Hand-over after the visit to a contractor who lays polyethylene water mains

They need a pipe fusion machine: the base frame that holds two pipes in line and presses their ends together. They own the facer, the heater and the hydraulic station. We expect to sell 30 frames a year.

**Work**
- Pipe to ISO 4427, 1000, 1200 and 1400 mm outside diameter, SDR 17. Crews change size on site.
- The joint needs 0.17 MPa on the pipe's end face, held for up to 80 minutes. With the drag of the loose pipe, they want at least 100 kN of push from the station's 16 MPa.
- The pipe ends must part by at least 450 mm. Facer and heater come in from above; their bodies are 1500 mm wide at pipe height.
- Ends in line within a tenth of the pipe wall.
- No slipping, even with pipe at -5 °C.
- Rollers carry most of the pipe. About 3 m, or 10 kN, rests on each side of the frame.

**Site**
- A crane stands at every joint. Pipes are laid in from above, and the joined string is lifted out the same way.
- Sand, mud and rain. The frame is dragged along the trench, and nobody greases anything.
- The station's hoses end in 3/8 quick couplers to ISO 7241-A. Crews must reach them with the pipes in place and must not be able to cross the lines.

**Transport**
- Packed for the lorry: at most 3.2 m long and 2.5 m wide.
- At most 3.5 t, with everything needed for all three sizes.

**Our side**
A general fabrication shop: turning, milling, grinding, sawing, laser and plasma cutting, folding, rolling, welding and painting. Outside we can call on foundries, forges, gear cutters, moulders, platers, heat treaters and the usual stockists.

**Design reasoning**

**What the joint asks for**

A 1400 SDR 17 pipe has an 82.4 mm wall, so its end face is π × 1317.6 × 82.4 = 341,000 mm². At 0.17 MPa that is 58 kN. The rest of the 100 kN is for drag. A tenth of the wall is 8 mm on 1400 pipe, but only 5.9 mm on 1000.

**1. Four rings, two of them sliding**

Each pipe lies in two rings, so it cannot tilt. Rings 1 and 2 form a carriage; rings 3 and 4 are fixed. Open, rings 2 and 3 stand 660 mm apart face to face; after the 540 mm stroke, 120 mm. If each pipe sticks out 80 mm, the ends part by 500 mm and 40 mm remain for facing and bead.

**2. Cylinders beside the rings**

Cylinders ahead of ring 1, in line with its guides, would need their 935 mm closed length in front of it. That adds 750 mm to a 2800 mm frame and breaks the 3.2 m limit. So they run outside the rings, 1070 mm from the pipe axis, from the end plate to ring 2.

Two 70 mm bores give 2 × 3848 mm² × 16 MPa = 123 kN. Fusion takes 7.5 MPa. The 40 mm rod, taken as a bare 1475 mm strut at full reach, buckles at 120 kN against its 62 kN. The barrel wall is thinnest, 6 mm, under the rod-side port: 16 × 36 / 6 = 96 MPa.

**3. Separate guide shafts**

Cylinders sliding on fixed through-rods would save two shafts. With 100 mm rods they need bores of over 118 mm for 100 kN, their seals work where the pipe's weight bears, and a leak means dismantling the guides. I use two plain shafts, 1720 mm apart, which leaves 1620 mm between them for the facer.

They are 100 mm hardened, chromed bar. Half the pipe load, 5 kN at the middle of the 1670 mm span, bends one by 0.5 mm; an 80 mm bar would sag 1.15 mm.

**4. Bushes that rock**

Boring two welded rings in line needs a very large machine for 30 frames a year. Instead, each PTFE-lined bush sits in a crowned cast-iron carrier that rocks 12 mrad in its housing. It needs no grease, and wipers face the grit. Housings shift 1 mm each way sideways before they are screwed down.

**5. Rings as plate boxes**

A solid steel ring from 700 to 860 mm radius and 140 mm deep weighs 860 kg. Four would use up the 3.5 t. Castings need several large patterns for small numbers. Two 10 mm cheeks with rolled bands between them do the work.

**6. Upper halves that lift off**

A hinged half, opened 90 degrees, would hang about 0.5 m outside the runners. A crane is there anyway, so each half lifts straight off. Tapered horns centre it on return, and 70 mm tenons in 71.5 mm forks pass its thrust down.

Two M30 swing bolts close each ring. Sixteen turns free a nut, and the bolt swings outward. At 35 kN per bolt, even pressure round the pipe adds up to 2π × 35 = 220 kN per ring. The carriage's pair passes on the drag too, so for 100 kN it needs a grip coefficient of 0.23.

At -5 °C, 25 degrees below nominal, a 1400 pipe shrinks to about 1394 mm. The halves therefore stand 12 mm apart on nominal pipe. Fully shut, the tooth tips average about 1387 mm, so they still bite.

**7. Quadrants for the smaller pipes**

Large quadrants screw into the 1400 bore for 1200 pipe, and small ones into those for 1000. All are concentric, so the axis stays put. Half-ring inserts would halve the count but double the weight of each piece; the two cheeks of a large quadrant weigh 13 kg. Slots let any quadrant meet any ring's threads, and a dowel holds it while the screws are started.

**8. A frame that closes the force**

Each cylinder pushes 370 mm above its rail's centre: 62 kN × 0.37 m = 23 kNm. If the rail took it alone, 140 mm tube with an 8 mm wall would see 136 MPa; with 5 mm, 201 MPa. So rails and posts are 8 mm S355. Runners stay at 5 mm S235.

The 30 mm end plate is a U, open at the top for the pipe. On ring 2 the rod pushes a stub 90 mm outside the horn. Its 70 mm spigot alone would see 165 MPa, before the welds help.

Ring 4 stands on a bolted rear section that shifts 2 mm each way. Welded in one piece, the frame would keep whatever error the welding left.

**9. Oil lines**

A manifold feeds both cylinders in parallel. The couplers sit on the left runner, inside its outer edge. One is a plug and one a socket, so the lines cannot be crossed.

**How 30 frames a year are made**
- Skid: sawn and mitred tube, MAG-welded in a jig. Bevelled noses of folded plate ride over the ground.
- Cheeks, end plate, toothed bars and seats: laser-cut. Teeth are in the outline; threads are tapped afterwards.
- Bands: rolled to one radius each. Crowns: folded.
- Housings, pins, pistons, glands, bolt eyes and rod eyes: turned.
- Shafts: sawn from bar, tapped, with a ground lead-in that spares the wipers.
- Tie bars: sawn and tapped, with shims picked to suit the welded rings.
- Manifold and coupler block: milled and screwed on, so they can be flushed on the bench.
- Bought: liners, wipers, snap rings, spherical bearings, seals, guide tapes, hoses, couplers, screws.

**Order of assembly**
1. Weld the skid, end plate and ring 3; weld the rear section with ring 4. Paint.
2. Fit the four rear ties and shims, line up the rear section and bolt it on.
3. Fit the manifold, coupler block and supply lines.
4. Screw the housings, with their bushes, into rings 1 and 2. Join the rings with spacer tubes and four ties, fit their lower quadrants, then lower the carriage in.
5. Fit the shaft seats to ring 3, feed the shafts through from the front and cap them.
6. Pin in the cylinders and connect their hoses.
7. Fit the remaining quadrants, swing bolts, upper halves and nuts.
8. Bleed, leak-test and check alignment.

**Check against the hand-over note**
- Three pipe sizes: met, with bores of 1400, 1200 and 1000 mm. Each step down on site takes 16 quadrants and 64 screws.
- 100 kN at 16 MPa: met by the cylinders, 123 kN before seal friction. The welded frame and rings are to be load-tested at that push.
- 80-minute hold: to be tested. It relies on the seals and the station's valve.
- Ends part 450 mm: met, 500 mm.
- Room for a 1500 mm facer: met, 1520 mm at the narrowest, between the housing flanges.
- Ends in line within a tenth of the wall: to be tested on the welded frame.
- No slip at -5 °C: to be tested.
- 10 kN of pipe on each side: to be tested. The pipe alone puts 21 MPa in a shaft.
- Loading from above: met. With the upper halves off, the horns leave 1425 mm at axis height for 1400 pipe.
- No greasing: met at the guides. The pins at the cylinders' closed ends are plain and dry; they hardly turn. The swing bolts' pivots and nuts also run dry, and move at every joint: their wear is to be tested.
- Couplers: met, a 3/8 plug and socket to ISO 7241-A. They face outward between the struts, 190 mm above the ground and clear of the pipe.
- Dragging along the trench: not shown. The pull of a 3 t frame in mud on its two tow loops and their welds must be worked out before release.
- Sand, mud and rain: shafts and rods have wipers, but the bearings in the rod eyes are open. Both are to be tried in wet grit.
- Length and width: met, 2800 and 2234 mm packed, of 3200 and 2500 allowed. Swung-out bolts reach 2610 mm at work.
- Mass: met, about 3000 kg with all quadrants, against 3500.

**Trade-offs I accept**
- Shafts and cylinders lie 50 mm above the pipe axis. Full push then tilts the carriage with 6.2 kNm, or 8.2 kN between its two rings.
- The 12 mm gap costs extra nut turns.
- Bores are nominal, so oversize pipe holds the halves further apart.
- Toothed bars have no locating tabs; a fixture must place them.
- Cut edges are square and need dressing by hand before painting.

design.py (build123d, millimetres) builds the pieces and their assembly, and ends with product, the parts list, where each made piece names the folder of its shop programs. Its other words: bodies: what moves as one, the first standing still; joins: how the copies of a body hold; joints: a tree, each at 0 in the pose drawn; stops: copies that meet at the end of a range; cables: drawn only; order: each copy with the way it comes from, and how far; show: about six seconds of the product at work; carries: the load of its use; yearly: how many are made in a year; spec: the ratings, loads, sizes and flows of such a product. Part 1 of 3:

FILE: design.py
"""Base frame of a hydraulic butt fusion machine for 1000, 1200 and 1400 mm PE pipe."""
from collections import defaultdict
from math import asin, cos, degrees, pi, radians, sin, sqrt, tan

from build123d import *


THIN, PLATE, STOUT, THICK, HEAVY = 6, 10, 12, 15, 20  # plate thicknesses
M8_CLEAR, M10_CLEAR, M12_CLEAR, M20_CLEAR = 9, 11, 13.5, 22
M10_WIDE, M16_WIDE, M20_WIDE = 12, 20, 24  # holes that leave room to align a piece
SEAT_PLAY = 0.4  # round pieces in their seats, before welding or screwing
SHIM_D, SHIM_T = 45, 5  # at one end of each shaft and tie; picked from 1 to 10 thick to suit the welded frame
M20_WASHER, M16_WASHER = (37, 21, 3), (40, 17, 6)
FINE = 2  # pitch of the cylinders' threads

# Skid
TUBE, TUBE_WALL, TUBE_CORNER = 140, 5, 8
RAIL_WALL, RAIL_CORNER = 8, 12  # posts and rails take the cylinders' moment
STRUT, BRACE = 100, 80  # smaller square tubes
HORN_TUBE, HORN_TUBE_L, LID_WING = 90, 220, 70  # keeps a horn of the end plate from twisting
RAIL_X, RAIL_TOP = 965, 790
POST_Y = (0, 1745, 2390)  # front faces
NOSE, NOSE_BEND = 65, 10  # the runners stand out beyond the posts
STRUT_LEAN, STRUT_FOOT = 28, 605
BRACE_LEG = 480  # knee and floor braces
LOOP_R, LOOP_W = 125, 45
GUSSET, GUSSET_HOLE = 165, 45
JOINT_H, JOINT_BOLTS = 290, [(-35, 225), (35, 225)]
INNER_X, OUTER_X = RAIL_X - TUBE / 2, RAIL_X + TUBE / 2
SEAM_Y = POST_Y[1] + TUBE
REAR_Y = SEAM_Y + HEAVY + STOUT

# Rings: heights count from the pipe axis
AXIS_Z = 1040
BORE_R, LARGE_R, SMALL_R = 700, 600, 500  # ISO 4427 pipe of 1400, 1200 and 1000
RING_R, RING_W, RING_X = 860, 140, 980
RING_Y = (265, 1015, POST_Y[1] + TUBE / 2, POST_Y[2] + TUBE / 2)  # middles
SPAN = RING_W - 2 * PLATE  # between the cheeks
HORN_X, HORN_UP, HORN_DOWN, TOE_UP = 772, 205, 85, 50
LUG_X, LUG_UP, LUG_HOLE = 760, 372, (765, 302)
LIFT = 500  # of an upper half, by crane
TAKE_UP = 12  # the nuts can draw the halves this far past a true circle, for pipe that cold has shrunk
CROWN_UP, CROWN_ANGLE, CROWN_BEND = 860, 26, 16
EYE_R, EYE_UP, EYE_HOLE, EYE_ALONG = 42, 38, 40, 52
WINDOW, WINDOW_WALL, WINDOW_R, WINDOW_ANGLES = 54, 3, 788, (44, 60.5)  # square tubes through the rings
FOOT_X, FOOT_WINDOW = 240, (195, -860)
HATCH = (-35, -120)  # opening in the ends of the fixed halves
SLOT_W = 34  # for the swing bolt
DECK_UP, FIXED_FLOOR_UP, DECK_RELIEF, DRAIN_D = 141, -15, 30, 12  # deck and floor box in each horn
TENON_X, TENON_W, TENON_TIP, TENON_LEAD = 800, 70, 146, 15  # passes the upper half's thrust down
FORK_X, FORK_UP, FORK_SIDE, FORK_PLAY = 780, 203, 20, 1.5  # takes the tenon, with more side room than the horns' slopes leave it
BAND_R, PAD_L = BORE_R + PLATE, 100  # the bore band lies under the cheeks' edges, and carries pads and grip bars
GRIP_BARS, GRIP_PITCH, GRIP_TEETH, GRIP_BITE = 12, 13, 8, 2  # teeth of the 1400 bore
TIE_D, REAR_SET = 50, 2  # the rear section shifts this far each way, until ring 4 is in line
SOCKET_D, SOCKET_BORE, SOCKET_DEPTH = 65, 42, 25  # between the cheeks, for the tie screws
FRONT_TIES, REAR_TIES = [(748, -272), (385, -695)], [(880, -135), (385, -695)]
TOE_X = sqrt(BORE_R**2 - TOE_UP**2)
HORN_SLOPE = Vector(HORN_X - TOE_X, HORN_UP + TOE_UP)
HORN_ANGLE, WALL_X = HORN_SLOPE.get_angle(Vector(1, 0)), RING_X - HEAVY
RAIL_DOWN, FOOT_DOWN = AXIS_Z - RAIL_TOP, AXIS_Z - TUBE
CROWN_END = Vector(0, RING_R).rotate(Axis.Z, -CROWN_ANGLE)
CROWN_X = CROWN_END.X - (CROWN_UP - CROWN_END.Y) / tan(radians(CROWN_ANGLE))

# Reducer quadrants: angles count from a quadrant's middle
QUADRANTS, QUADRANT_GAP = (43.5, 136.5, 223.5, 316.5), 140
SMALL_BARS, LARGE_BARS = range(-28, 29, 8), range(-30, 31, 12)
SMALL_SEAT, LARGE_SEAT, FACE_ANGLE = 24, 33.5, 33
SEAT_W, SEAT_SCREWS = 50, [(0, -22), (0, 22)]
SEAT_SLOT = 19  # lets any quadrant meet the threads of any ring
SEAT_SCREW, SEAT_WASHER = (12, 35), (24, 3)  # the screw's captive washer bridges the slot
PEG_D, PEG_L, PEG_HOLE, PEG_SEAT = 10, 24, 11, 9.98  # a dowel keeps the quadrant in place while its screws are started
BAR_H, TEETH, TOOTH_H, BITE = 45, 10, 5, 1  # the teeth stand BITE inside the bore
TOOTH_PITCH = SPAN / TEETH
DIAMOND, DIAMOND_ANGLE, LIGHT_HOLE = 36, 8, 30
STOP_L, STOP_INSET = 76, 6  # plates that close a quadrant's ends

# Swing bolts
PIVOT_UP, PIVOT_D, PIVOT_HEAD, PIN_PLAY, PIN_HEAD = 166, 22, 28, 0.5, 5
CLIP_D, CLIP_HOLE, CLIP_LEAN, CLIP_NIP = 4, 5, 20, 0.3  # the hole is that of ISO 2341 for this pin
PIN_FLOAT = 0.8  # under the head and under the clip, so that the clip goes in on the widest welded ring
CLIP_AT = RING_W + 2 * PIN_FLOAT + CLIP_D / 2  # from the head
BOLT_D, BOLT_PITCH, BOLT_L, BOLT_THREAD = 30, 3.5, 445, 260
BOLT_EYE_D, BOLT_SEAT = 45, 16  # sleeve at the foot of the stud
NUT_AF, NUT_H, COLLAR_D, COLLAR_H = 50, 70, 80, 22
NUT_RUN, NUT_OFF, SWING = 16 * 360, 73 * 360, 90  # degrees to free the lug, and to the end of the stud

# Guides
SHAFT = (860, 50)  # out from the pipe axis, and over it
SHAFT_D, SHAFT_PLAY, SHAFT_LEAD = 100, 0.14, (0.5, 5)  # the ground lead-in spares wipers and liners
LINER_D, LINER_L, LINER_PRESS = 105, 115, 0.08  # PTFE-lined bush to ISO 3547, which needs no grease
BUSH_D, BUSH_L, BUSH_CROWN, BUSH_RELIEF = 118, 118, 50, 1  # the bush rocks on its crown, 12 mrad each way
BUSH_PLAY, BUSH_FLOAT = 0.06, 1.5  # across and along its housing
SNAP_D, SNAP_W, SNAP_T, SNAP_GAP, SNAP_PLAY = 121.1, 4.5, 2.5, 20, 0.2  # snap ring SB118 in its groove
SHAFT_SET = 1  # housings and holders shift this far sideways, until the shafts run parallel
END_T, END_X, END_UP, END_DOWN, END_BOSS = 30, 1115, 135, 55, 110
CRADLE_R, CRADLE_STEP_R, CRADLE_STEP = 745, 720, 390
END_HOLE, END_HOLES = 58, [(820, -166), (770, -323), (628, -538), (478, -678), (328, -826)]
CAP_D, CAP_T, CAP_BOSS, CAP_SPIGOT, CAP_CIRCLE, CAP_FLOOR = 200, 15, 3, 124, 160, 10
FLANGE_D, FLANGE_CIRCLE = 200, 170
HOUSING_D, HOUSING_OUT, WIPER_D, WIPER_L = 130, 12, 110, 7
SPACER_D, SPACER_WALL = 120, 8
HOLDER_D, HOLDER_OUT, HOLDER_DEPTH, HOLDER_BACK = 110, 45, 30, 25  # shaft seat in ring 3, short enough to let the shaft find its line
COVER_D, COVER_T, COVER_CIRCLE, COVER_OPENING = 120, 3, 96, 70  # on ring 4
SHAFT_L = POST_Y[1] - HOLDER_OUT + HOLDER_DEPTH - SHIM_T - CAP_FLOOR
CARRIAGE_GAP = RING_Y[1] - RING_Y[0] - RING_W

# Cylinders: lengths count from the anchor pin
CYL_X, ANCHOR_Y, ANCHOR_D, ANCHOR_HEAD, ANCHOR_R = 1070, 80, 30, 45, 48
CYL_BORE, CYL_D, ROD_D, STROKE = 70, 90, 40, 540
TANG_R, TANG_W, HEAD_D = 40, 40, 94
BARREL_AT, BARREL_L, CAP_PLUG, CAP_BEVEL = 70, 730, 10, 6  # the weld fills the bevel
PORTS, PORT_D, PORT_SEAT, PORT_L, PORT_BORE = (25, 655), 28, 42, 36, 8  # along the barrel
MOUTH_D, MOUTH_AT, SEAL_LEAD = 72, 646, 4  # the rod-side port opens into this counterbore, clear of the piston seal
GLAND_THREAD, GLAND_THREAD_L, GLAND_SEAL_L, GLAND_HEAD, GLAND_RIM, HOOK_HOLE = 76, 36, 24, 35, 16, 8
ROD_THREAD, ROD_TIP, ROD_SPIGOT, ROD_STUD, PISTON_L = 24, 34, 28, 34, 60
BALL_R, BALL_W, NECK_D, NECK_L = 46, 50, 48, 90
LOCK_AT, LOCK_D = 70, 8  # a set screw locks the rod in its eye
STUB_D, STUB_BASE, STUB_SPIGOT, STUB_HOLE, STUB_IN, STUB_NECK = 45, 90, 70, 72, 10, 66  # the rod eye's pivot on ring 2
BEARING_D, BEARING_W, RACE_W, BEARING_EDGE = 68, 32, 25, 0.6  # spherical plain bearing GE45 to ISO 12240-1
ABUT_INNER, ABUT_OUTER = 51, 58  # shoulders for its two rings
KEEPER_D, KEEPER_T, KEEPER_NOSE = 62, 10, 10
REST_Y, REST_X, REST_KNEE, REST_SCREWS = 855, (1005, 1095), 935, [(-28, -18), (28, -18)]
REST_FOOT, REST_GAP = (95, 70), 2
BLOCK, GALLERIES, GALLERY_Y = (70, 60, 100), (25, -25), -5  # manifold and coupler block
BLOCK_SCREWS, BLOCK_PAD_L = [(-20, 0), (20, 0)], 80
COUPLERS_AT = (-INNER_X - BLOCK[0] / 2, 800)  # on the left runner, inside the skid's outline
HOSE_D, CLAMP, CLAMP_PITCH, CLAMP_AT = 20, (67, 30, 40), 36, (700, 610)
CLAMP_TAP = (6.8, 18, 14)  # M8: drill, its depth, depth of thread
PIN_TO_PIN = RING_Y[1] - ANCHOR_Y
ROD_AT = BARREL_AT + CAP_PLUG
ROD_L = PIN_TO_PIN - NECK_L - ROD_AT  # from the tip to the eye's shoulder
GLAND_IN = BARREL_L - (CAP_PLUG + ROD_TIP + PISTON_L + STROKE)  # its nose ends the stroke
GLAND_THREAD_AT = 6 - GLAND_THREAD_L
LUG_GAP = TANG_W + 2

ON_END = (Align.CENTER, Align.CENTER, Align.MIN)


def both(points):
    """Points on the right, and their mirror images."""
    return [(side * x, y) for x, y in points for side in (1, -1)]


def bolt_circle(d, count, start=0):
    return [(p.position.X, p.position.Y) for p in PolarLocations(d / 2, count, start)]


def at_shaft(points):
    return [(SHAFT[0] + x, SHAFT[1] + y) for x, y in points]


def on_circle(r, y):
    return (sqrt(r**2 - y**2), y)


def arc_over(r, y):
    """The angles between which a circle lies over the height y."""
    return degrees(asin(y / r)), 180 - degrees(asin(y / r))


def corners(*points):
    """The corners of the sketch in hand that lie at these points."""
    return [v for v in vertices() if any((Vector(v) - Vector(p)).length < 0.5 for p in points)]


def holes(points, d):
    with Locations(*points):
        Circle(d / 2, mode=Mode.SUBTRACT)


def revolved(*profile):
    """Turns a profile of (radius, z) about z."""
    with BuildSketch(Plane.XZ) as section:
        Polygon(*profile, align=None)
    return Solid.revolve(section.sketch.face(), 360, Axis.Z)


# ---- Stock shapes

def box_tube(size, length, start=0, end=0, wall=TUBE_WALL, corner=TUBE_CORNER):
    """Square tube along z, with mitred ends."""
    with BuildPart() as tube:
        with BuildSketch(Plane.XY.offset(-size)):
            RectangleRounded(size, size, corner)
            RectangleRounded(size - 2 * wall, size - 2 * wall, corner - wall, mode=Mode.SUBTRACT)
        extrude(amount=length + 2 * size)
        split(bisect_by=Plane((0, 0, 0), z_dir=(-tan(radians(start)), 0, 1)))
        split(bisect_by=Plane((0, 0, length), z_dir=(-tan(radians(end)), 0, 1)), keep=Keep.BOTTOM)
    return tube.part


def ring(d, bore, length, circle=(), hole=0):
    with BuildPart() as part:
        with BuildSketch():
            Circle(d / 2)
            if bore:
                holes([(0, 0)], bore)
            if circle:
                holes(circle, hole)
        extrude(amount=length)
    return part.part


def flat(length, width, t, points=(), d=0, slot=None):
    """Rectangular plate about its middle; a slot (depth, width) is open to the +x end."""
    with BuildPart() as plate:
        with BuildSketch():
            Rectangle(length, width)
            if points:
                holes(points, d)
            if slot:
                with Locations((length / 2, 0)):
                    SlotOverall(2 * slot[0], slot[1], mode=Mode.SUBTRACT)
        extrude(amount=t)
    return plate.part


def band(r, start, end, drained=False):
    """Strip rolled to the inside radius r, between two angles."""
    with BuildPart() as strip:
        with BuildSketch(Plane.XZ.rotated((0, 0, start))):
            with Locations((r + PLATE / 2, 0)):
                Rectangle(PLATE, SPAN)
        revolve(axis=Axis.Z, revolution_arc=end - start)
        if drained:
            with Locations(Pos(0, r, 0) * Rot(90, 0, 0)):
                Hole(DRAIN_D / 2)
    return strip.part


def bent(points, t, r, width):
    """Strip bent along a line of points; its thickness lies to the left."""
    with BuildPart() as strip:
        with BuildSketch():
            with BuildLine():
                FilletPolyline(*points, radius=r)
                offset(amount=t, side=Side.LEFT)
            make_face()
        extrude(amount=width / 2, both=True)
    return strip.part


TAP_M20 = (17.5, 55, 45)  # drill, its depth, depth of thread


def tapped_bar(d, length, lead=None):
    """Round bar with an M20 hole in each end; a lead-in is (depth, length)."""
    with BuildPart() as bar:
        Cylinder(d / 2, length, align=ON_END)
        if lead:
            chamfer(bar.edges().filter_by(GeomType.CIRCLE), *lead[::-1], reference=bar.faces().filter_by(GeomType.CYLINDER)[0])
        with Locations(Plane.XY.offset(length), -Plane.XY):
            Hole(20 / 2, TAP_M20[2])
            Hole(TAP_M20[0] / 2, TAP_M20[1])
    return bar.part


# ---- Skid

RUNNER_L, REAR_RUNNER_L = SEAM_Y + NOSE, POST_Y[2] + TUBE + NOSE - REAR_Y
POST_L = RAIL_TOP - 1.5 * TUBE
RAIL_L, REAR_RAIL_L = POST_Y[1], POST_Y[2] + TUBE / 2 - REAR_Y
STRUT_L = (RAIL_TOP - 2 * TUBE) / cos(radians(STRUT_LEAN))
BRACE_L = BRACE_LEG * sqrt(2) - BRACE


def make_runner():
    return box_tube(TUBE, RUNNER_L)


def make_rear_runner():
    return box_tube(TUBE, REAR_RUNNER_L)


# The bevelled ends are boxed from plate, as the runners are too long for the mill
NOSE_W, NOSE_IN = TUBE - 2 * THIN, TUBE / 2 - THIN
NOSE_LINE = [(NOSE_IN, 0), (NOSE_IN, -NOSE_IN), (THIN * (sqrt(2) - 1), -NOSE_IN), (THIN * sqrt(2) - TUBE / 2, 0)]


def make_nose_cap():
    return bent(NOSE_LINE, THIN, NOSE_BEND, NOSE_W)


def make_nose_cheek():
    r = TUBE / 2
    with BuildPart() as cheek:
        with BuildSketch():
            Polygon((r, 0), (-r, 0), (0, -r), (r, -r), align=None)
            fillet(corners((0, -r), (r, -r)), NOSE_BEND + THIN)
        extrude(amount=THIN)
    return cheek.part


def make_post():
    return box_tube(TUBE, POST_L, 0, 45, RAIL_WALL, RAIL_CORNER)


def make_rail():
    return box_tube(TUBE, RAIL_L, -45, 45, RAIL_WALL, RAIL_CORNER)


def make_rear_rail():
    return box_tube(TUBE, REAR_RAIL_L, 0, 45, RAIL_WALL, RAIL_CORNER)


def make_cross_beam():
    return box_tube(TUBE, 2 * INNER_X)


def make_middle_beam():
    return box_tube(STRUT, 2 * INNER_X)


def make_strut():
    return box_tube(STRUT, STRUT_L, -STRUT_LEAN, -STRUT_LEAN)


def make_brace():
    return box_tube(BRACE, BRACE_L, -45, 45)


def make_tow_loop():
    with BuildPart() as loop:
        with BuildSketch():
            Circle(LOOP_R)
            holes([(0, 0)], 2 * (LOOP_R - LOOP_W))
            Rectangle(LOOP_R, LOOP_R, align=Align.MIN, mode=Mode.INTERSECT)
        extrude(amount=HEAVY)
    return loop.part


def make_gusset():
    with BuildPart() as gusset:
        with BuildSketch():
            Polygon((0, 0), (GUSSET, 0), (GUSSET, 12), (12, GUSSET), (0, GUSSET), align=None)
            holes([(50, 50)], GUSSET_HOLE)
        extrude(amount=HEAVY)
    return gusset.part


JOINT_HOLES = [(x, y - JOINT_H / 2) for x, y in JOINT_BOLTS]


def make_joint_pad():
    return flat(TUBE, JOINT_H, HEAVY, JOINT_HOLES, 16)


def make_joint_flange():
    return flat(TUBE, JOINT_H, STOUT, JOINT_HOLES, M16_WIDE)


CAP_SCREWS = bolt_circle(CAP_CIRCLE, 6, 30)
CLAMP_SCREWS = both([(CLAMP_AT[0], CLAMP_AT[1] - AXIS_Z)])


def make_end_plate():
    knee_top, knee_foot = (INNER_X, BRACE_LEG - FOOT_DOWN), (INNER_X - BRACE_LEG, -FOOT_DOWN)
    with BuildPart() as plate:
        with BuildSketch():
            Polygon((0, -FOOT_DOWN), knee_foot, knee_top, (INNER_X, -RAIL_DOWN), (OUTER_X, -RAIL_DOWN), (END_X, -END_DOWN),
                    (END_X, END_UP), (SHAFT[0], END_UP), (SHAFT[0] - END_BOSS, SHAFT[1]), on_circle(CRADLE_STEP_R, -END_DOWN),
                    (0, -END_DOWN), align=None)
            with Locations(SHAFT):
                Circle(END_BOSS)
            holes([(0, 0)], 2 * CRADLE_STEP_R)
            with BuildSketch(mode=Mode.SUBTRACT):
                Circle(CRADLE_R)
                split(bisect_by=Plane.XZ.offset(CRADLE_STEP))
            fillet(corners((END_X, END_UP), (END_X, -END_DOWN)), 25)
            fillet(corners(on_circle(CRADLE_R, -CRADLE_STEP)), 5)
            holes(END_HOLES, END_HOLE)
            holes([SHAFT], CAP_SPIGOT + 2)
            holes(at_shaft(CAP_SCREWS), 12)
            mirror(about=Plane.YZ)
        extrude(amount=END_T)
        with Locations(*[Pos(x, y) * Rot(180, 0, 0) for x, y in CLAMP_SCREWS]):
            Hole(8 / 2, CLAMP_TAP[2])
            Hole(CLAMP_TAP[0] / 2, CLAMP_TAP[1])
    return plate.part


def make_horn_tube():
    return box_tube(HORN_TUBE, HORN_TUBE_L, wall=RAIL_WALL, corner=RAIL_CORNER)


def make_horn_lid():
    """Its wing leads the cylinder's thrust into the tube."""
    r = HORN_TUBE / 2
    with BuildPart() as lid:
        with BuildSketch():
            Polygon((-r, -r), (r + LID_WING, -r), (r + LID_WING, 8 - r), (r, r), (-r, r), align=None)
        extrude(amount=HEAVY)
    return lid.part


def make_anchor_lug():
    with BuildPart() as lug:
        with BuildSketch():
            Circle(ANCHOR_R)
            Rectangle(ANCHOR_Y - END_T, 2 * ANCHOR_R, align=(Align.MAX, Align.CENTER))
            holes([(0, 0)], ANCHOR_D)
        extrude(amount=PLATE)
    return lug.part


REST_UP = RAIL_TOP + HEAVY + PLATE


def make_rest():
    """Stands clear of the barrel, and catches it while a pin is out."""
    left, right = RAIL_X - REST_FOOT[0] / 2 + 5, RAIL_X + REST_FOOT[0] / 2 - 5
    top = AXIS_Z + SHAFT[1] - CYL_D / 3
    with BuildPart() as rest:
        with BuildSketch():
            with Locations((-RAIL_X, -REST_UP)):
                Polygon((left, REST_UP), (right, REST_UP), (REST_X[1], REST_KNEE), (REST_X[1], top), (REST_X[0], top),
                        (REST_X[0], REST_KNEE), align=None)
            holes([(CYL_X - RAIL_X, AXIS_Z + SHAFT[1] - REST_UP)], CYL_D + 2 * REST_GAP)
        extrude(amount=PLATE)
    return rest.part


def make_rest_foot():
    return flat(*REST_FOOT, PLATE, REST_SCREWS, M10_CLEAR)


def make_rest_pad():
    return flat(REST_FOOT[0] + 10, REST_FOOT[1] + 10, HEAVY, REST_SCREWS, 10)


def make_block_pad():
    return flat(BLOCK[0], BLOCK_PAD_L, HEAVY, BLOCK_SCREWS, 10)


# ---- Ring halves

BUSH_SCREWS, HOLDER_SCREWS = bolt_circle(FLANGE_CIRCLE, 6), bolt_circle(FLANGE_CIRCLE, 4)
COVER_SCREWS = bolt_circle(COVER_CIRCLE, 3, 90)
HORN_PLATE_L = WALL_X - (TENON_X + PLATE / 2)
LUG_TOP_L = RING_X - PLATE - LUG_X
BORE_ANGLES = arc_over(BORE_R, TOE_UP)
SLIDING_ANGLES = (arc_over(RING_R - PLATE, HORN_DOWN)[0], 90)  # in two lengths, as one is longer than the laser's table
FIXED_ANGLES = arc_over(RING_R - PLATE, RAIL_DOWN)
ARCH_ANGLES = (arc_over(RING_R - PLATE, LUG_UP)[0], 90 - CROWN_ANGLE)
PAD_ANGLES = [q + side * LARGE_SEAT for q in QUADRANTS[:2] for side in (-1, 1)]
PAD_R = sqrt(BAND_R**2 - (SEAT_W / 2) ** 2) - PLATE  # the face on which a large quadrant is screwed
GRIP_ANGLES = [90 + (k - (GRIP_BARS - 1) / 2) * GRIP_PITCH for k in range(GRIP_BARS)]


def windows(angles):
    return [Rot(0, 0, angle) * Pos(WINDOW_R, 0) for angle in angles]

def make_upper_cheek():
    toe = (TOE_X + HORN_SLOPE.X * (2 * TOE_UP - TAKE_UP) / HORN_SLOPE.Y - 1, TOE_UP)
    heel, root = (HORN_X - 1, HORN_UP + TAKE_UP), on_circle(RING_R, LUG_UP)
    with BuildPart() as cheek:
        with BuildSketch():
            with BuildLine():
                Polyline((0, BORE_R), (0, CROWN_UP), (CROWN_X, CROWN_UP), CROWN_END)
                RadiusArc(CROWN_END, root, RING_R)
                Polyline(root, (RING_X, LUG_UP), (RING_X, heel[1]), heel, toe, (TOE_X, TOE_UP))
                RadiusArc((TOE_X, TOE_UP), (0, BORE_R), -BORE_R)
            make_face()
            fillet(corners(root), 35)
            fillet(corners((RING_X, LUG_UP), (RING_X, heel[1]), heel), 12)
            holes([LUG_HOLE], LIGHT_HOLE)
            with Locations(*windows(WINDOW_ANGLES)):
                Rectangle(WINDOW, WINDOW, mode=Mode.SUBTRACT)
            mirror(about=Plane.YZ)
        extrude(amount=PLATE)
    return cheek.part


def lower_cheek(fixed, opening, screws, size, tie_play=SEAT_PLAY):
    down = RAIL_DOWN if fixed else HORN_DOWN
    root = on_circle(RING_R, -down)
    with BuildPart() as cheek:
        with BuildSketch():
            with BuildLine():
                Polyline((TOE_X, -TOE_UP), (HORN_X, HORN_UP), (RING_X, HORN_UP), (RING_X, -down), root)
                RadiusArc(root, (0, -RING_R), RING_R)
                Line((0, -RING_R), (0, -BORE_R))
                RadiusArc((0, -BORE_R), (TOE_X, -TOE_UP), -BORE_R)
            make_face()
            if fixed:
                with Locations((0, -FOOT_DOWN)):
                    Rectangle(FOOT_X, PLATE * 10, align=Align.MIN)
                with Locations(FOOT_WINDOW):
                    Rectangle(WINDOW, WINDOW, mode=Mode.SUBTRACT)
            fillet(corners(root), 25)
            fillet(corners((HORN_X, HORN_UP), (RING_X, HORN_UP)), 16)
            with Locations(*windows([-WINDOW_ANGLES[0]])):
                Rectangle(WINDOW, WINDOW, mode=Mode.SUBTRACT)
            holes(REAR_TIES if fixed else FRONT_TIES, TIE_D + tie_play)
            holes([(SHAFT[0], PIVOT_UP)], PIVOT_D)
            with Locations(SHAFT):
                SlotOverall(opening + 2 * SHAFT_SET, opening, mode=Mode.SUBTRACT)
            holes(at_shaft(screws), size)
            mirror(about=Plane.YZ)
        extrude(amount=PLATE)
    return cheek.part


def make_sliding_cheek():
    return lower_cheek(False, HOUSING_D + SEAT_PLAY, BUSH_SCREWS, 10)


def make_spacer_cheek():
    # the spacers' screws are class 10.9, drawn to 45 kN: they take the moment of the outboard cylinders
    return lower_cheek(False, HOUSING_D + SEAT_PLAY, BUSH_SCREWS, 12)


def make_inner_cheek():
    return lower_cheek(True, HOLDER_D + SEAT_PLAY, HOLDER_SCREWS, 10)


def make_outer_cheek():
    return lower_cheek(True, COVER_OPENING, COVER_SCREWS, 8, 2 * REAR_SET)


def make_bore_band():
    """Its holes are drilled through the pads, after rolling and welding."""
    with BuildPart() as strip:
        add(band(BAND_R, *BORE_ANGLES))
        with Locations(*[Rot(0, 0, angle) * Pos(BAND_R, 0) * Rot(90, 0, 0) * Rot(0, 90, 0) for angle in PAD_ANGLES]):
            Cylinder(PEG_HOLE / 2, 3 * PLATE, mode=Mode.SUBTRACT)
            with Locations(*SEAT_SCREWS):
                Cylinder(12 / 2, 3 * PLATE, mode=Mode.SUBTRACT)
    return strip.part


def anchor(length, t):
    """Takes a quadrant's screws and its dowel."""
    with BuildPart() as plate:
        add(flat(SEAT_W, length, t, SEAT_SCREWS, 12))
        Hole(PEG_HOLE / 2)
    return plate.part


def make_band_pad():
    return anchor(PAD_L, PLATE)


def comb(teeth, height):
    """Adds a row of teeth to the sketch in hand, their tips at x = 0."""
    with Locations((TOOTH_H, 0)):
        Rectangle(height - TOOTH_H, teeth * TOOTH_PITCH, align=(Align.MIN, Align.CENTER))
    with GridLocations(0, TOOTH_PITCH, 1, teeth):
        Polygon((0, 1), (0, -1), (TOOTH_H, -TOOTH_PITCH / 2), (TOOTH_H, TOOTH_PITCH / 2), align=None)


def make_grip_bar():
    with BuildPart() as bar:
        with BuildSketch():
            comb(GRIP_TEETH, GRIP_BITE + BAND_R - BORE_R)
        extrude(amount=PLATE)
    return bar.part


def make_arch_band():
    return band(RING_R - PLATE, *ARCH_ANGLES)


def make_sliding_belly():
    return band(RING_R - PLATE, *SLIDING_ANGLES, drained=True)


def make_fixed_belly():
    return band(RING_R - PLATE, *FIXED_ANGLES, drained=True)


CROWN_TIP = CROWN_END * (1 - PLATE / RING_R) + Vector(-1, 0).rotate(Axis.Z, -CROWN_ANGLE)
CROWN_KNEE = (CROWN_X - PLATE * tan(radians(CROWN_ANGLE / 2)), CROWN_UP - PLATE)
CROWN_LINE = [(-CROWN_TIP.X, CROWN_TIP.Y), (-CROWN_KNEE[0], CROWN_KNEE[1]), CROWN_KNEE, (CROWN_TIP.X, CROWN_TIP.Y)]


def make_crown():
    return bent(CROWN_LINE, PLATE, CROWN_BEND, SPAN)


def make_lifting_eye():
    with BuildPart() as eye:
        with BuildSketch():
            Rectangle(2 * EYE_R, EYE_UP, align=(Align.CENTER, Align.MIN))
            with Locations((0, EYE_UP)):
                Circle(EYE_R)
            split(bisect_by=Plane.XZ, keep=Keep.BOTTOM)
            holes([(0, EYE_UP)], EYE_HOLE)
        extrude(amount=HEAVY)
    return eye.part


def make_window_tube():
    return box_tube(WINDOW + 2 * WINDOW_WALL, SPAN, wall=WINDOW_WALL, corner=WINDOW_WALL + 1)


def make_lug_top():
    return flat(LUG_TOP_L, SPAN, HEAVY, slot=(LUG_X + LUG_TOP_L - SHAFT[0] + SLOT_W / 2, SLOT_W))


def make_slot_plate():
    return flat(HORN_PLATE_L, SPAN, PLATE, slot=(WALL_X - SHAFT[0] + SLOT_W / 2 + 8, SLOT_W))


def make_tenon():
    """x is the height over the upper half's axis."""
    tip, root, top, w = TENON_TIP + TAKE_UP, HORN_UP + TAKE_UP + PLATE, LUG_UP - HEAVY, TENON_W / 2
    with BuildPart() as tenon:
        with BuildSketch():
            Polygon((tip, 0), (top, 0), (top, SPAN / 2), (root, SPAN / 2), (root, w), (tip + TENON_LEAD, w), (tip, w - TENON_LEAD), align=None)
            mirror(about=Plane.XZ)
            fillet(corners(*[(root, side * w) for side in (1, -1)]), 10)
        extrude(amount=PLATE)
    return tenon.part


def make_horn_fork():
    """Takes the tenon; its back keeps the swing bolt from falling inward. x counts from the pipe axis."""
    with BuildPart() as fork:
        with BuildSketch():
            with Locations((FORK_X, 0)):
                Rectangle(SHAFT[0] - SLOT_W / 2 - FORK_X, SPAN, align=(Align.MIN, Align.CENTER))
                Rectangle(TENON_X + PLATE / 2 + FORK_SIDE - FORK_X, TENON_W + FORK_PLAY, align=(Align.MIN, Align.CENTER), mode=Mode.SUBTRACT)
        extrude(amount=PLATE)
    return fork.part


END_TOP = HORN_UP - 14
NOTCH = (END_TOP - PIVOT_UP + BOLT_D / 2, SLOT_W)  # the swung bolt lies in it
DOWEL_D, END_DOWELS = 12, [(150, -38), (150, 38)]  # these holes stay empty


def horn_end(bottom, dowels=False, stub=False):
    """Closes the side of a lower half; x is the height over the pipe axis."""
    with BuildPart() as plate:
        with Locations(((END_TOP + bottom) / 2, 0)):
            add(flat(END_TOP - bottom, SPAN, HEAVY, slot=NOTCH))
        if dowels:
            with Locations(*END_DOWELS):
                Hole(DOWEL_D / 2)
        if stub:
            with Locations((SHAFT[1], 0)):
                Hole(STUB_HOLE / 2)
    return plate.part


def make_plain_end():
    return horn_end(-HORN_DOWN)


def make_driven_end():
    return horn_end(-HORN_DOWN, dowels=True, stub=True)


def make_fixed_end():
    return horn_end(HATCH[0], dowels=True)


def make_hatch_plate():
    return flat(RAIL_DOWN + HATCH[1], SPAN, PLATE, slot=(85, 46))


def behind_guide(height):
    return TOE_X + (height + TOE_UP) / tan(radians(HORN_ANGLE)) + PLATE / sin(radians(HORN_ANGLE))


def shelf(start, deck=False):
    """Lies across a horn, from start to its end plate; x counts from the pipe axis."""
    with BuildPart() as plate:
        with BuildSketch():
            with Locations((start, 0)):
                Rectangle(WALL_X - start, SPAN, align=(Align.MIN, Align.CENTER))
            holes([(TENON_X, 0)], DRAIN_D)
            if deck:
                holes([(SHAFT[0], side * SPAN / 2) for side in (1, -1)], DECK_RELIEF)  # the weld stops short of the bolt eye
        extrude(amount=PLATE)
    return plate.part


def make_horn_floor():
    return shelf(on_circle(BAND_R + PLATE, HORN_DOWN - PLATE)[0])


def make_fixed_floor():
    return shelf(behind_guide(FIXED_FLOOR_UP))


def make_horn_deck():
    return shelf(behind_guide(DECK_UP), deck=True)


GUIDE_L, GUIDE_SLOT = 240, 70
GUIDE_FROM = PLATE / tan(radians(HORN_ANGLE + BORE_ANGLES[0]))  # its heel meets the bore band


def make_guide_plate():
    with BuildPart() as plate:
        with BuildSketch():
            Rectangle(GUIDE_L, SPAN)
            with Locations((GUIDE_SLOT - GUIDE_L / 2, 0)):
                SlotOverall(50, 30, rotation=90, mode=Mode.SUBTRACT)
        extrude(amount=PLATE)
    return plate.part


FOOT_H = 66


def make_foot_plate():
    return flat(FOOT_H, SPAN, PLATE, slot=(22, 40))


def make_tie_socket():
    with BuildPart() as socket:
        Cylinder(SOCKET_D / 2, SPAN, align=ON_END)
        with Locations((0, 0, SPAN)):
            CounterBoreHole(M20_WIDE / 2, SOCKET_BORE / 2, SOCKET_DEPTH)
    return socket.part


FRONT_TIE_L, REAR_TIE_L = [RING_Y[n + 1] - RING_Y[n] - SPAN - SHIM_T for n in (0, 2)]


def make_front_tie():
    return tapped_bar(TIE_D, FRONT_TIE_L)


def make_rear_tie():
    return tapped_bar(TIE_D, REAR_TIE_L)


def make_shim():
    return ring(SHIM_D, M20_CLEAR, SHIM_T)


# ---- Reducer quadrants

def quadrant_cheek(inner, outer, diamond_r, lights):
    with BuildPart() as cheek:
        with BuildSketch():
            Circle(outer)
            holes([(0, 0)], 2 * inner)
            with Locations(Rot(0, 0, -45) * Pos(QUADRANT_GAP / 2, QUADRANT_GAP / 2)):
                Rectangle(outer, outer, align=Align.MIN, mode=Mode.INTERSECT)
            with PolarLocations(diamond_r, 2, -DIAMOND_ANGLE, 4 * DIAMOND_ANGLE):
                Rectangle(DIAMOND, DIAMOND, mode=Mode.SUBTRACT)
            for r, angle in lights:
                with PolarLocations(r, 2, -angle, 4 * angle):
                    Circle(LIGHT_HOLE / 2, mode=Mode.SUBTRACT)
        extrude(amount=PLATE)
    return cheek.part


def make_large_cheek():
    return quadrant_cheek(LARGE_R, BORE_R, 658, [(663, 23.5), (630, 31.5)])


def make_small_cheek():
    return quadrant_cheek(SMALL_R, LARGE_R, 560, [(532, 24)])


def make_toothed_bar():
    with BuildPart() as bar:
        with BuildSketch():
            comb(TEETH, BAR_H)
        extrude(amount=THIN)
    return bar.part


def make_stop_plate():
    return flat(STOP_L, SPAN, THIN, [(0, -30), (0, 30)], 24)


def make_face_plate():
    return flat(SEAT_W, SPAN, THIN, [(0, 0)], 10)


def make_seat_plate():
    with BuildPart() as plate:
        with BuildSketch():
            Rectangle(SEAT_W, SPAN)
            with Locations(*SEAT_SCREWS):
                SlotOverall(SEAT_SLOT, M12_CLEAR, mode=Mode.SUBTRACT)
            holes([(0, 0)], PEG_SEAT)
        extrude(amount=STOUT)
    return plate.part


def make_anchor_plate():
    return anchor(SPAN, STOUT)


# ---- Swing bolts and pins

BOLT_EYE_L, STUD_L = SPAN - 2, BOLT_L - BOLT_SEAT


def make_bolt_eye():
    with BuildPart() as eye:
        add(ring(BOLT_EYE_D, PIVOT_D, BOLT_EYE_L))
        with Locations(Pos(BOLT_SEAT, 0, BOLT_EYE_L / 2) * Rot(0, 90, 0)):
            Cylinder((BOLT_D + SEAT_PLAY) / 2, BOLT_D, align=ON_END, mode=Mode.SUBTRACT)
    return eye.part


def make_swing_stud():
    r = BOLT_D / 2
    with BuildPart() as stud:
        add(revolved((0, 0), (r, 0), (r, STUD_L - 2.5), (r - 2.5, STUD_L), (0, STUD_L)))
    return stud.part


def make_collar_nut():
    with BuildPart() as nut:
        Cylinder(COLLAR_D / 2, COLLAR_H, align=ON_END)
        chamfer(nut.edges().filter_by(GeomType.CIRCLE).sort_by(Axis.Z)[-1], 1.5)
        with BuildSketch():
            RegularPolygon(NUT_AF / 2, 6, major_radius=False)
        extrude(amount=NUT_H)
        Hole(BOLT_D / 2)
    return nut.part


def headed_pin(d, head, length):
    r = (d - PIN_PLAY) / 2
    return revolved((0, -PIN_HEAD), (head / 2, -PIN_HEAD), (head / 2, 0), (r, 0), (r, length - 1.5), (r - 1.5, length), (0, length))


def make_pivot_pin():
    with BuildPart() as pin:
        add(headed_pin(PIVOT_D, PIVOT_HEAD, RING_W + 12))
        with Locations(Pos(0, 0, CLIP_AT) * Rot(0, 90, 0)):
            Hole(CLIP_HOLE / 2)
    return pin.part


ANCHOR_GRIP = LUG_GAP + 2 * PLATE
ANCHOR_L = ANCHOR_GRIP + 0.5
KEEPER_TAP = (10.2, 28, 22)  # M12: drill, its depth, depth of thread


def keeper_hole(z):
    with Locations((0, 0, z)):
        Hole(12 / 2, KEEPER_TAP[2])
        Hole(KEEPER_TAP[0] / 2, KEEPER_TAP[1])


def make_anchor_pin():
    # a keeper holds its inner end
    with BuildPart() as pin:
        add(headed_pin(ANCHOR_D, ANCHOR_HEAD, ANCHOR_L))
        keeper_hole(ANCHOR_L)
    return pin.part


def make_r_clip():
    hump = ((PIVOT_D - PIN_PLAY) / 2 + CLIP_D / 2 - CLIP_NIP) * sqrt(2)
    with BuildPart() as clip:
        with BuildLine() as wire:
            FilletPolyline((-26, 0), (62, 0), (62, 23), (36, 23), (hump - 4, 4), (0, hump), (4 - hump, 4), (-27, 13), radius=[11, 11, 11, 5, 8, 5])
        with BuildSketch(Plane.YZ.offset(-26)):
            Circle(CLIP_D / 2)
        sweep(path=wire.wire())
    return clip.part


# ---- Guides

def make_shaft():
    return tapped_bar(SHAFT_D, SHAFT_L, SHAFT_LEAD)


def flanged(profile, screws, d):
    with BuildPart() as part:
        add(revolved(*profile))
        with Locations(*screws):
            Hole(d / 2)
    return part.part


SEAT_R = (SHAFT_D + 0.2) / 2  # takes an end of the shaft


def make_shaft_cap():
    return flanged([(M20_CLEAR / 2, -CAP_T - CAP_BOSS), (SHAFT_D / 2, -CAP_T - CAP_BOSS), (SHAFT_D / 2, -CAP_T), (CAP_D / 2 - 1.5, -CAP_T),
                    (CAP_D / 2, 1.5 - CAP_T), (CAP_D / 2, 0), (CAP_SPIGOT / 2, 0), (CAP_SPIGOT / 2, END_T), (SEAT_R + 1.5, END_T),
                    (SEAT_R, END_T - 1.5), (SEAT_R, CAP_FLOOR), (M20_CLEAR / 2, CAP_FLOOR)], CAP_SCREWS, M12_CLEAR)


HOLDER_L = RING_W + HOLDER_OUT


def make_shaft_holder():
    r, floor = HOLDER_D / 2, HOLDER_L - HOLDER_DEPTH
    with BuildPart() as holder:
        add(revolved((M20_CLEAR / 2, -HOLDER_BACK), (r, -HOLDER_BACK), (r, HOLDER_L - 1), (r - 1, HOLDER_L), (SEAT_R + 1.5, HOLDER_L),
                     (SEAT_R, HOLDER_L - 1.5), (SEAT_R, floor), (M20_CLEAR / 2, floor)))
    return holder.part


def make_holder_flange():
    return ring(FLANGE_D, HOLDER_D + SEAT_PLAY, THICK, HOLDER_SCREWS, M10_WIDE)


HOUSING_L, HOUSING_FLOOR = RING_W - 2, 12
SNAP_GROOVE = (SNAP_D / 2, HOUSING_FLOOR + BUSH_L + BUSH_FLOAT + (SNAP_T + SNAP_PLAY) / 2, SNAP_T + SNAP_PLAY)


def make_housing():
    # screwed in and given a rocking bush, where a larger shop welds a sleeve and bores it in line
    r, clear, seat = HOUSING_D / 2, SHAFT_D / 2 + 2, WIPER_L + 1 - HOUSING_OUT
    with BuildPart() as housing:
        add(revolved((WIPER_D / 2, 1 - HOUSING_OUT), (WIPER_D / 2 + 1, -HOUSING_OUT), (r, -HOUSING_OUT), (r, HOUSING_L - 1), (r - 1, HOUSING_L),
                     (BUSH_D / 2, HOUSING_L), *groove(BUSH_D / 2, *SNAP_GROOVE)[::-1], (BUSH_D / 2, HOUSING_FLOOR), (clear, HOUSING_FLOOR),
                     (clear, seat), (WIPER_D / 2, seat)))
    return housing.part


def make_housing_flange():
    return ring(FLANGE_D, HOUSING_D + SEAT_PLAY, THIN, BUSH_SCREWS, M10_WIDE)


def make_bush():
    """Follows the shaft when a horn is out of square or twists under load; a snap ring keeps it in its housing."""
    crown, inner = (BUSH_D - BUSH_PLAY) / 2, LINER_D / 2
    end, start, stop = crown - BUSH_RELIEF, (BUSH_L - BUSH_CROWN) / 2, (BUSH_L + BUSH_CROWN) / 2
    with BuildPart() as bush:
        with BuildSketch(Plane.XZ):
            with BuildLine():
                Polyline((end, stop), (end, BUSH_L), (inner + 1, BUSH_L), (inner, BUSH_L - 1.5), (inner, 0), (end, 0), (end, start))
                ThreePointArc((end, start), (crown, BUSH_L / 2), (end, stop))
            make_face()
        revolve(axis=Axis.Z)
    return bush.part


def make_spacer_tube():
    return ring(SPACER_D, SPACER_D - 2 * SPACER_WALL, CARRIAGE_GAP)


def make_spacer_flange():
    return ring(FLANGE_D, SPACER_D + SEAT_PLAY, THICK, BUSH_SCREWS, M12_CLEAR)


def make_cover():
    return ring(COVER_D, 0, COVER_T, COVER_SCREWS, M8_CLEAR)


# ---- Cylinders

def eye_flats(width, start, end):
    with Locations(*[(side * (width / 2 + HEAD_D / 2), 0, (start + end) / 2) for side in (1, -1)]):
        Box(HEAD_D, HEAD_D, end - start, mode=Mode.SUBTRACT)


TANG_L = ANCHOR_R + 2


def make_cylinder_cap():
    plug, r = CYL_BORE / 2 - 0.2, HEAD_D / 2
    with BuildPart() as cap:
        Sphere(TANG_R)
        add(revolved((0, 0), (TANG_R, 0), (TANG_R, TANG_L), (r - 3, TANG_L), (r, TANG_L + 3), (r, BARREL_AT - CAP_BEVEL),
                     (r - CAP_BEVEL, BARREL_AT), (plug, BARREL_AT), (plug, ROD_AT), (0, ROD_AT)))
        eye_flats(TANG_W, -TANG_R, TANG_L)
        with Locations(Rot(0, 90, 0)):
            Hole(ANCHOR_D / 2)
    return cap.part

THREAD_AT = BARREL_L - GLAND_THREAD_L
BARREL_MOUTH = [((GLAND_THREAD - FINE) / 2, THREAD_AT), (MOUTH_D / 2, THREAD_AT - SEAL_LEAD), (MOUTH_D / 2, MOUTH_AT), (CYL_BORE / 2, MOUTH_AT - SEAL_LEAD)]


def make_barrel():
    """Honed tube."""
    with BuildPart() as barrel:
        add(revolved((CYL_BORE / 2, 0), (CYL_D / 2, 0), (CYL_D / 2, BARREL_L), (GLAND_THREAD / 2, BARREL_L), (GLAND_THREAD / 2, THREAD_AT), *BARREL_MOUTH))
        with Locations(*[Pos(PORT_SEAT, 0, z) * Rot(0, 90, 0) for z in PORTS]):
            Cylinder((PORT_D + SEAT_PLAY) / 2, PORT_D, align=ON_END, mode=Mode.SUBTRACT)
            Hole(PORT_BORE / 2, 12)
    return barrel.part


PORT_THREAD = (18, 1.5, 15, 20)  # M18 x 1.5 port, ISO 9974: size, pitch, depth of thread, depth of drill
SPOT_D, SPOT_DEPTH = 30, 1  # its sealing face, where the piece isn't turned


def make_port_boss():
    with BuildPart() as boss:
        add(ring(PORT_D, PORT_BORE, PORT_L))
        with Locations((0, 0, PORT_L)):
            port()
    return boss.part


def port():
    d, pitch, threaded, drilled = PORT_THREAD
    Hole(d / 2, threaded)
    Hole((d - pitch) / 2, drilled)


def groove(r, floor, z, width):
    """Points of a groove about z, in rising order."""
    return [(r, z - width / 2), (floor, z - width / 2), (floor, z + width / 2), (r, z + width / 2)]


# Grooves: (radius of the floor, place, width). Piston and rod run on guide tape, and touch no metal.
BACKUP_T, WIPER_NIP, TAPE_W, TAPE_T, TAPE_PLAY, TAPE_GAP = 1.5, 0.6, 15, 1.5, 0.1, 3
PISTON_GROOVE = (29.5, PISTON_L / 2, 4.2)  # ISO 7425-1
PISTON_GUIDES = [((CYL_BORE - TAPE_PLAY) / 2 - TAPE_T, z, TAPE_W + 0.2) for z in (12.5, PISTON_L - 12.5)]
SPIGOT_GROOVE = (12, ROD_TIP + PISTON_L / 2, 3.4)
GLAND_GROOVE = (33.1, -GLAND_THREAD_L - 14, 4.8 + BACKUP_T)
ROD_GROOVE, WIPER_GROOVE = (25, 12, 9), (24, GLAND_HEAD - 7, 5)  # ISO 5597 and ISO 6195
ROD_GUIDES = [((ROD_D + TAPE_PLAY) / 2 + TAPE_T, z, TAPE_W + 0.2) for z in (-45, -8)]
GLAND_RELIEF = (GLAND_THREAD / 2 - 1.5, -2.5, 5)
METAL_GAP = 0.3  # round piston and rod
PISTON_GROOVES, GLAND_GROOVES = [PISTON_GUIDES[0], PISTON_GROOVE, PISTON_GUIDES[1]], [*ROD_GUIDES, ROD_GROOVE, WIPER_GROOVE]


def make_piston():
    r = CYL_BORE / 2 - METAL_GAP
    with BuildPart() as piston:
        add(revolved((ROD_SPIGOT / 2, 0), (r - 1, 0), (r, 1), *[p for each in PISTON_GROOVES for p in groove(r, *each)], (r, PISTON_L - 1),
                     (r - 1, PISTON_L), (ROD_SPIGOT / 2 + 1, PISTON_L), (ROD_SPIGOT / 2, PISTON_L - 2)))
    return piston.part


def make_gland():
    bore, land, thread, head = ROD_D / 2 + METAL_GAP, MOUTH_D / 2 - 0.1, GLAND_THREAD / 2, HEAD_D / 2
    seal, start, nose = -GLAND_THREAD_L - GLAND_SEAL_L, GLAND_THREAD_AT, 28
    with BuildPart() as gland:
        add(revolved((bore, -GLAND_IN), (nose, -GLAND_IN), (nose, seal), (land - 1, seal), (land, seal + 2),
                     *groove(land, *GLAND_GROOVE), (land, start), (thread - 1.5, start), (thread, start + 1.5),
                     *groove(thread, *GLAND_RELIEF)[:3], (head, 0), (head, GLAND_RIM), (32, GLAND_HEAD), (bore, GLAND_HEAD),
                     *[p for each in GLAND_GROOVES for p in groove(bore, *each)][::-1]))
        with Locations(Pos(head, 0, GLAND_RIM / 2) * Rot(0, 90, 0)):
            Hole(HOOK_HOLE / 2, HOOK_HOLE)  # for a hook spanner
    return gland.part


ROD_RELIEFS = [(ROD_THREAD / 2 - 1.5, z, 4) for z in (ROD_TIP + 2, ROD_L + 2)]


def make_piston_rod():
    thread, spigot, r = ROD_THREAD / 2, ROD_SPIGOT / 2 - 0.03, ROD_D / 2
    shoulder, end = ROD_TIP + PISTON_L, ROD_L + ROD_STUD
    with BuildPart() as rod:
        add(revolved((0, 0), (thread - 1.5, 0), (thread, 1.5), *groove(thread, *ROD_RELIEFS[0])[:3], (spigot, ROD_TIP + 4),
                     *groove(spigot, *SPIGOT_GROOVE), (spigot, shoulder), (r, shoulder), (r, ROD_L - 4), (r - 1.5, ROD_L),
                     *groove(thread, *ROD_RELIEFS[1])[1:], (thread, end - 1.5), (thread - 1.5, end), (0, end)))
    return rod.part


EYE_TAP = (ROD_THREAD - FINE, ROD_STUD + 12, ROD_STUD + 4)  # drill, its depth, depth of thread
LOCK_SEAT = Pos(0, NECK_D / 2, LOCK_AT) * Rot(-90, 0, 0)
BEARING_SEAT = BEARING_D - 0.03


def make_rod_eye():
    with BuildPart() as eye:
        Sphere(BALL_R)
        Cylinder(NECK_D / 2, NECK_L, align=ON_END)
        eye_flats(BALL_W, -BALL_R, BALL_R)
        with Locations(Pos(BALL_W / 2, 0, 0) * Rot(0, 90, 0)):
            CounterBoreHole(ABUT_OUTER / 2, BEARING_SEAT / 2, (BALL_W + RACE_W) / 2)
        with Locations((0, 0, NECK_L)):
            Hole(ROD_THREAD / 2, EYE_TAP[2])
            Hole(EYE_TAP[0] / 2, EYE_TAP[1])
        with Locations(LOCK_SEAT):
            Hole(LOCK_D / 2, NECK_D / 2)
    return eye.part


STUB_NECK_AT, STUB_SHOULDER = CYL_X - BALL_W / 2 - 2 - WALL_X, CYL_X - BEARING_W / 2 - WALL_X
STUB_L = STUB_SHOULDER + BEARING_W - 0.5  # the keeper clamps the bearing's inner ring


def make_stub():
    """Welded to its plate on both sides, before that goes into the horn."""
    r, neck = STUB_D / 2 - 0.015, STUB_NECK_AT
    with BuildPart() as stub:
        with BuildSketch(Plane.XZ):
            Polygon((0, -STUB_IN), (STUB_SPIGOT / 2, -STUB_IN), (STUB_SPIGOT / 2, HEAVY), (STUB_BASE / 2, HEAVY), (STUB_BASE / 2, neck),
                    (STUB_NECK / 2, neck), (ABUT_INNER / 2, STUB_SHOULDER), (r, STUB_SHOULDER), (r, STUB_L - 1), (r - 1, STUB_L), (0, STUB_L), align=None)
            fillet(corners((r, STUB_SHOULDER)), BEARING_EDGE)
            fillet(corners((STUB_NECK / 2, neck)), 3)
        revolve(axis=Axis.Z)
        keeper_hole(STUB_L)
    return stub.part


KEEPER_L = KEEPER_NOSE + KEEPER_T


def make_keeper():
    # held by a countersunk screw with thread locker
    with BuildPart() as cap:
        Cylinder(ABUT_INNER / 2, KEEPER_NOSE, align=ON_END)
        with Locations((0, 0, KEEPER_NOSE)):
            Cylinder(KEEPER_D / 2, KEEPER_T, align=ON_END)
        with Locations((0, 0, KEEPER_L)):
            CounterSinkHole(M12_CLEAR / 2, 27 / 2, counter_sink_angle=90)
    return cap.part


def block_ports(way, y=0):
    """The spot faces of both lines on one side of a block."""
    reach = abs(Vector(BLOCK).dot(way)) / 2 - SPOT_DEPTH
    return [Location(Plane(Vector(0, y, z) + Vector(way) * reach, x_dir=(0, 0, 1), z_dir=way)) for z in GALLERIES]


MANIFOLD_PORTS = {1: block_ports(Vector(1, 0, 0), GALLERY_Y), -1: block_ports(Vector(-1, 0, 0), GALLERY_Y), 0: block_ports(Vector(0, 1, 0))}
COUPLER_PORTS = {side: block_ports(Vector(side, 0, 0)) for side in (1, -1)}
BLOCK_HEADS = [Pos(x, BLOCK[1] / 2, z) * Rot(-90, 0, 0) for x, z in BLOCK_SCREWS]
GALLERY_L = BLOCK[0] / 2 - SPOT_DEPTH  # from a port to the block's middle


def port_block(ports):
    """Machined and flushed on the bench, then screwed to a pad."""
    with BuildPart() as block:
        Box(*BLOCK)
        with Locations(*[place for side in ports.values() for place in side]):
            Cylinder(SPOT_D / 2, SPOT_DEPTH, align=ON_END, mode=Mode.SUBTRACT)
            port()
            Hole(PORT_BORE / 2, GALLERY_L)
        with Locations(*BLOCK_HEADS):
            Hole(M10_CLEAR / 2)
    return block.part


def make_manifold():
    """Two tees in one block: each gallery joins one line to the like ports of both cylinders."""
    return port_block(MANIFOLD_PORTS)


def make_coupler_block():
    """Brings both lines to the side of the skid, where a hand reaches the couplers with the pipes in place."""
    return port_block(COUPLER_PORTS)


# ---- Bought parts

def cap_screw(d, length):
    with BuildPart() as screw:
        Cylinder(0.75 * d, d, align=ON_END)
        with BuildSketch(Plane.XY.offset(d)):
            RegularPolygon({8: 6, 10: 8, 12: 10, 20: 17}[d] / 2, 6, major_radius=False)
        extrude(amount=-0.55 * d, mode=Mode.SUBTRACT)
        Cylinder(d / 2, length, rotation=(180, 0, 0), align=ON_END)
    return screw.part


def reducer_screw():
    # cap screw and captive washer to ISO 10644, drawn as one
    d, t = SEAT_WASHER
    with BuildPart() as screw:
        Cylinder(d / 2, t, align=ON_END)
        with Locations((0, 0, t)):
            add(cap_screw(*SEAT_SCREW))
    return screw.part


def button_screw(d, length):
    with BuildPart() as screw:
        add(revolved((0, -length), (d / 2, -length), (d / 2, 0), (0.875 * d, 0), (0.875 * d, 0.1 * d), (0.7 * d, 0.35 * d), (0.4 * d, 0.55 * d), (0, 0.55 * d)))
        with BuildSketch(Plane.XY.offset(0.55 * d)):
            RegularPolygon({8: 5, 10: 6}[d] / 2, 6, major_radius=False)
        extrude(amount=-0.33 * d, mode=Mode.SUBTRACT)
    return screw.part


def countersunk_screw(d, length):
    with BuildPart() as screw:
        add(revolved((0, -length), (d / 2, -length), (d / 2, -0.62 * d), (1.12 * d, 0), (0, 0)))
        with BuildSketch():
            RegularPolygon(d / 3, 6, major_radius=False)
        extrude(amount=-0.36 * d, mode=Mode.SUBTRACT)
    return screw.part


def hexagon(af, height, shank=None):
    with BuildPart() as part:
        with BuildSketch():
            RegularPolygon(af / 2, 6, major_radius=False)
        extrude(amount=height)
        if shank:
            Cylinder(shank[0] / 2, shank[1], rotation=(180, 0, 0), align=ON_END)
    return part.part


PISTON_NUT_H = 27


def lock_nut():
    with BuildPart() as nut:
        add(hexagon(36, 21.5))
        Cylinder(17, PISTON_NUT_H, align=ON_END)
        Hole(ROD_THREAD / 2)
    return nut.part


def set_screw(d, length):
    with BuildPart() as screw:
        Cylinder(d / 2, length, rotation=(180, 0, 0), align=ON_END)
        with BuildSketch():
            RegularPolygon(d / 4, 6, major_radius=False)
        extrude(amount=-0.55 * d, mode=Mode.SUBTRACT)
    return screw.part


def hose_clamp():
    with BuildPart() as block:
        Box(*CLAMP, align=ON_END)
        with Locations(*[Pos(side * CLAMP_PITCH / 2, 0, CLAMP[2] / 2) * Rot(90, 0, 0) for side in (1, -1)]):
            Hole(HOSE_D / 2)
        Hole(M8_CLEAR / 2)
    return block.part


def o_ring(bore, cord):
    return Torus((bore + cord) / 2, cord / 2)


def snap_ring():
    with BuildPart() as clip:
        add(ring(SNAP_D, SNAP_D - 2 * SNAP_W, SNAP_T))
        Box(SNAP_D, SNAP_GAP, SNAP_T, align=(Align.MIN, Align.CENTER, Align.MIN), mode=Mode.SUBTRACT)
    return clip.part


def guide_tape(d):
    """Cut to length, with a gap for the oil and for heat."""
    with BuildPart() as tape:
        add(ring(d, d - 2 * TAPE_T, TAPE_W))
        Box(d, TAPE_GAP, TAPE_W, align=(Align.MIN, Align.CENTER, Align.MIN), mode=Mode.SUBTRACT)
    return tape.part
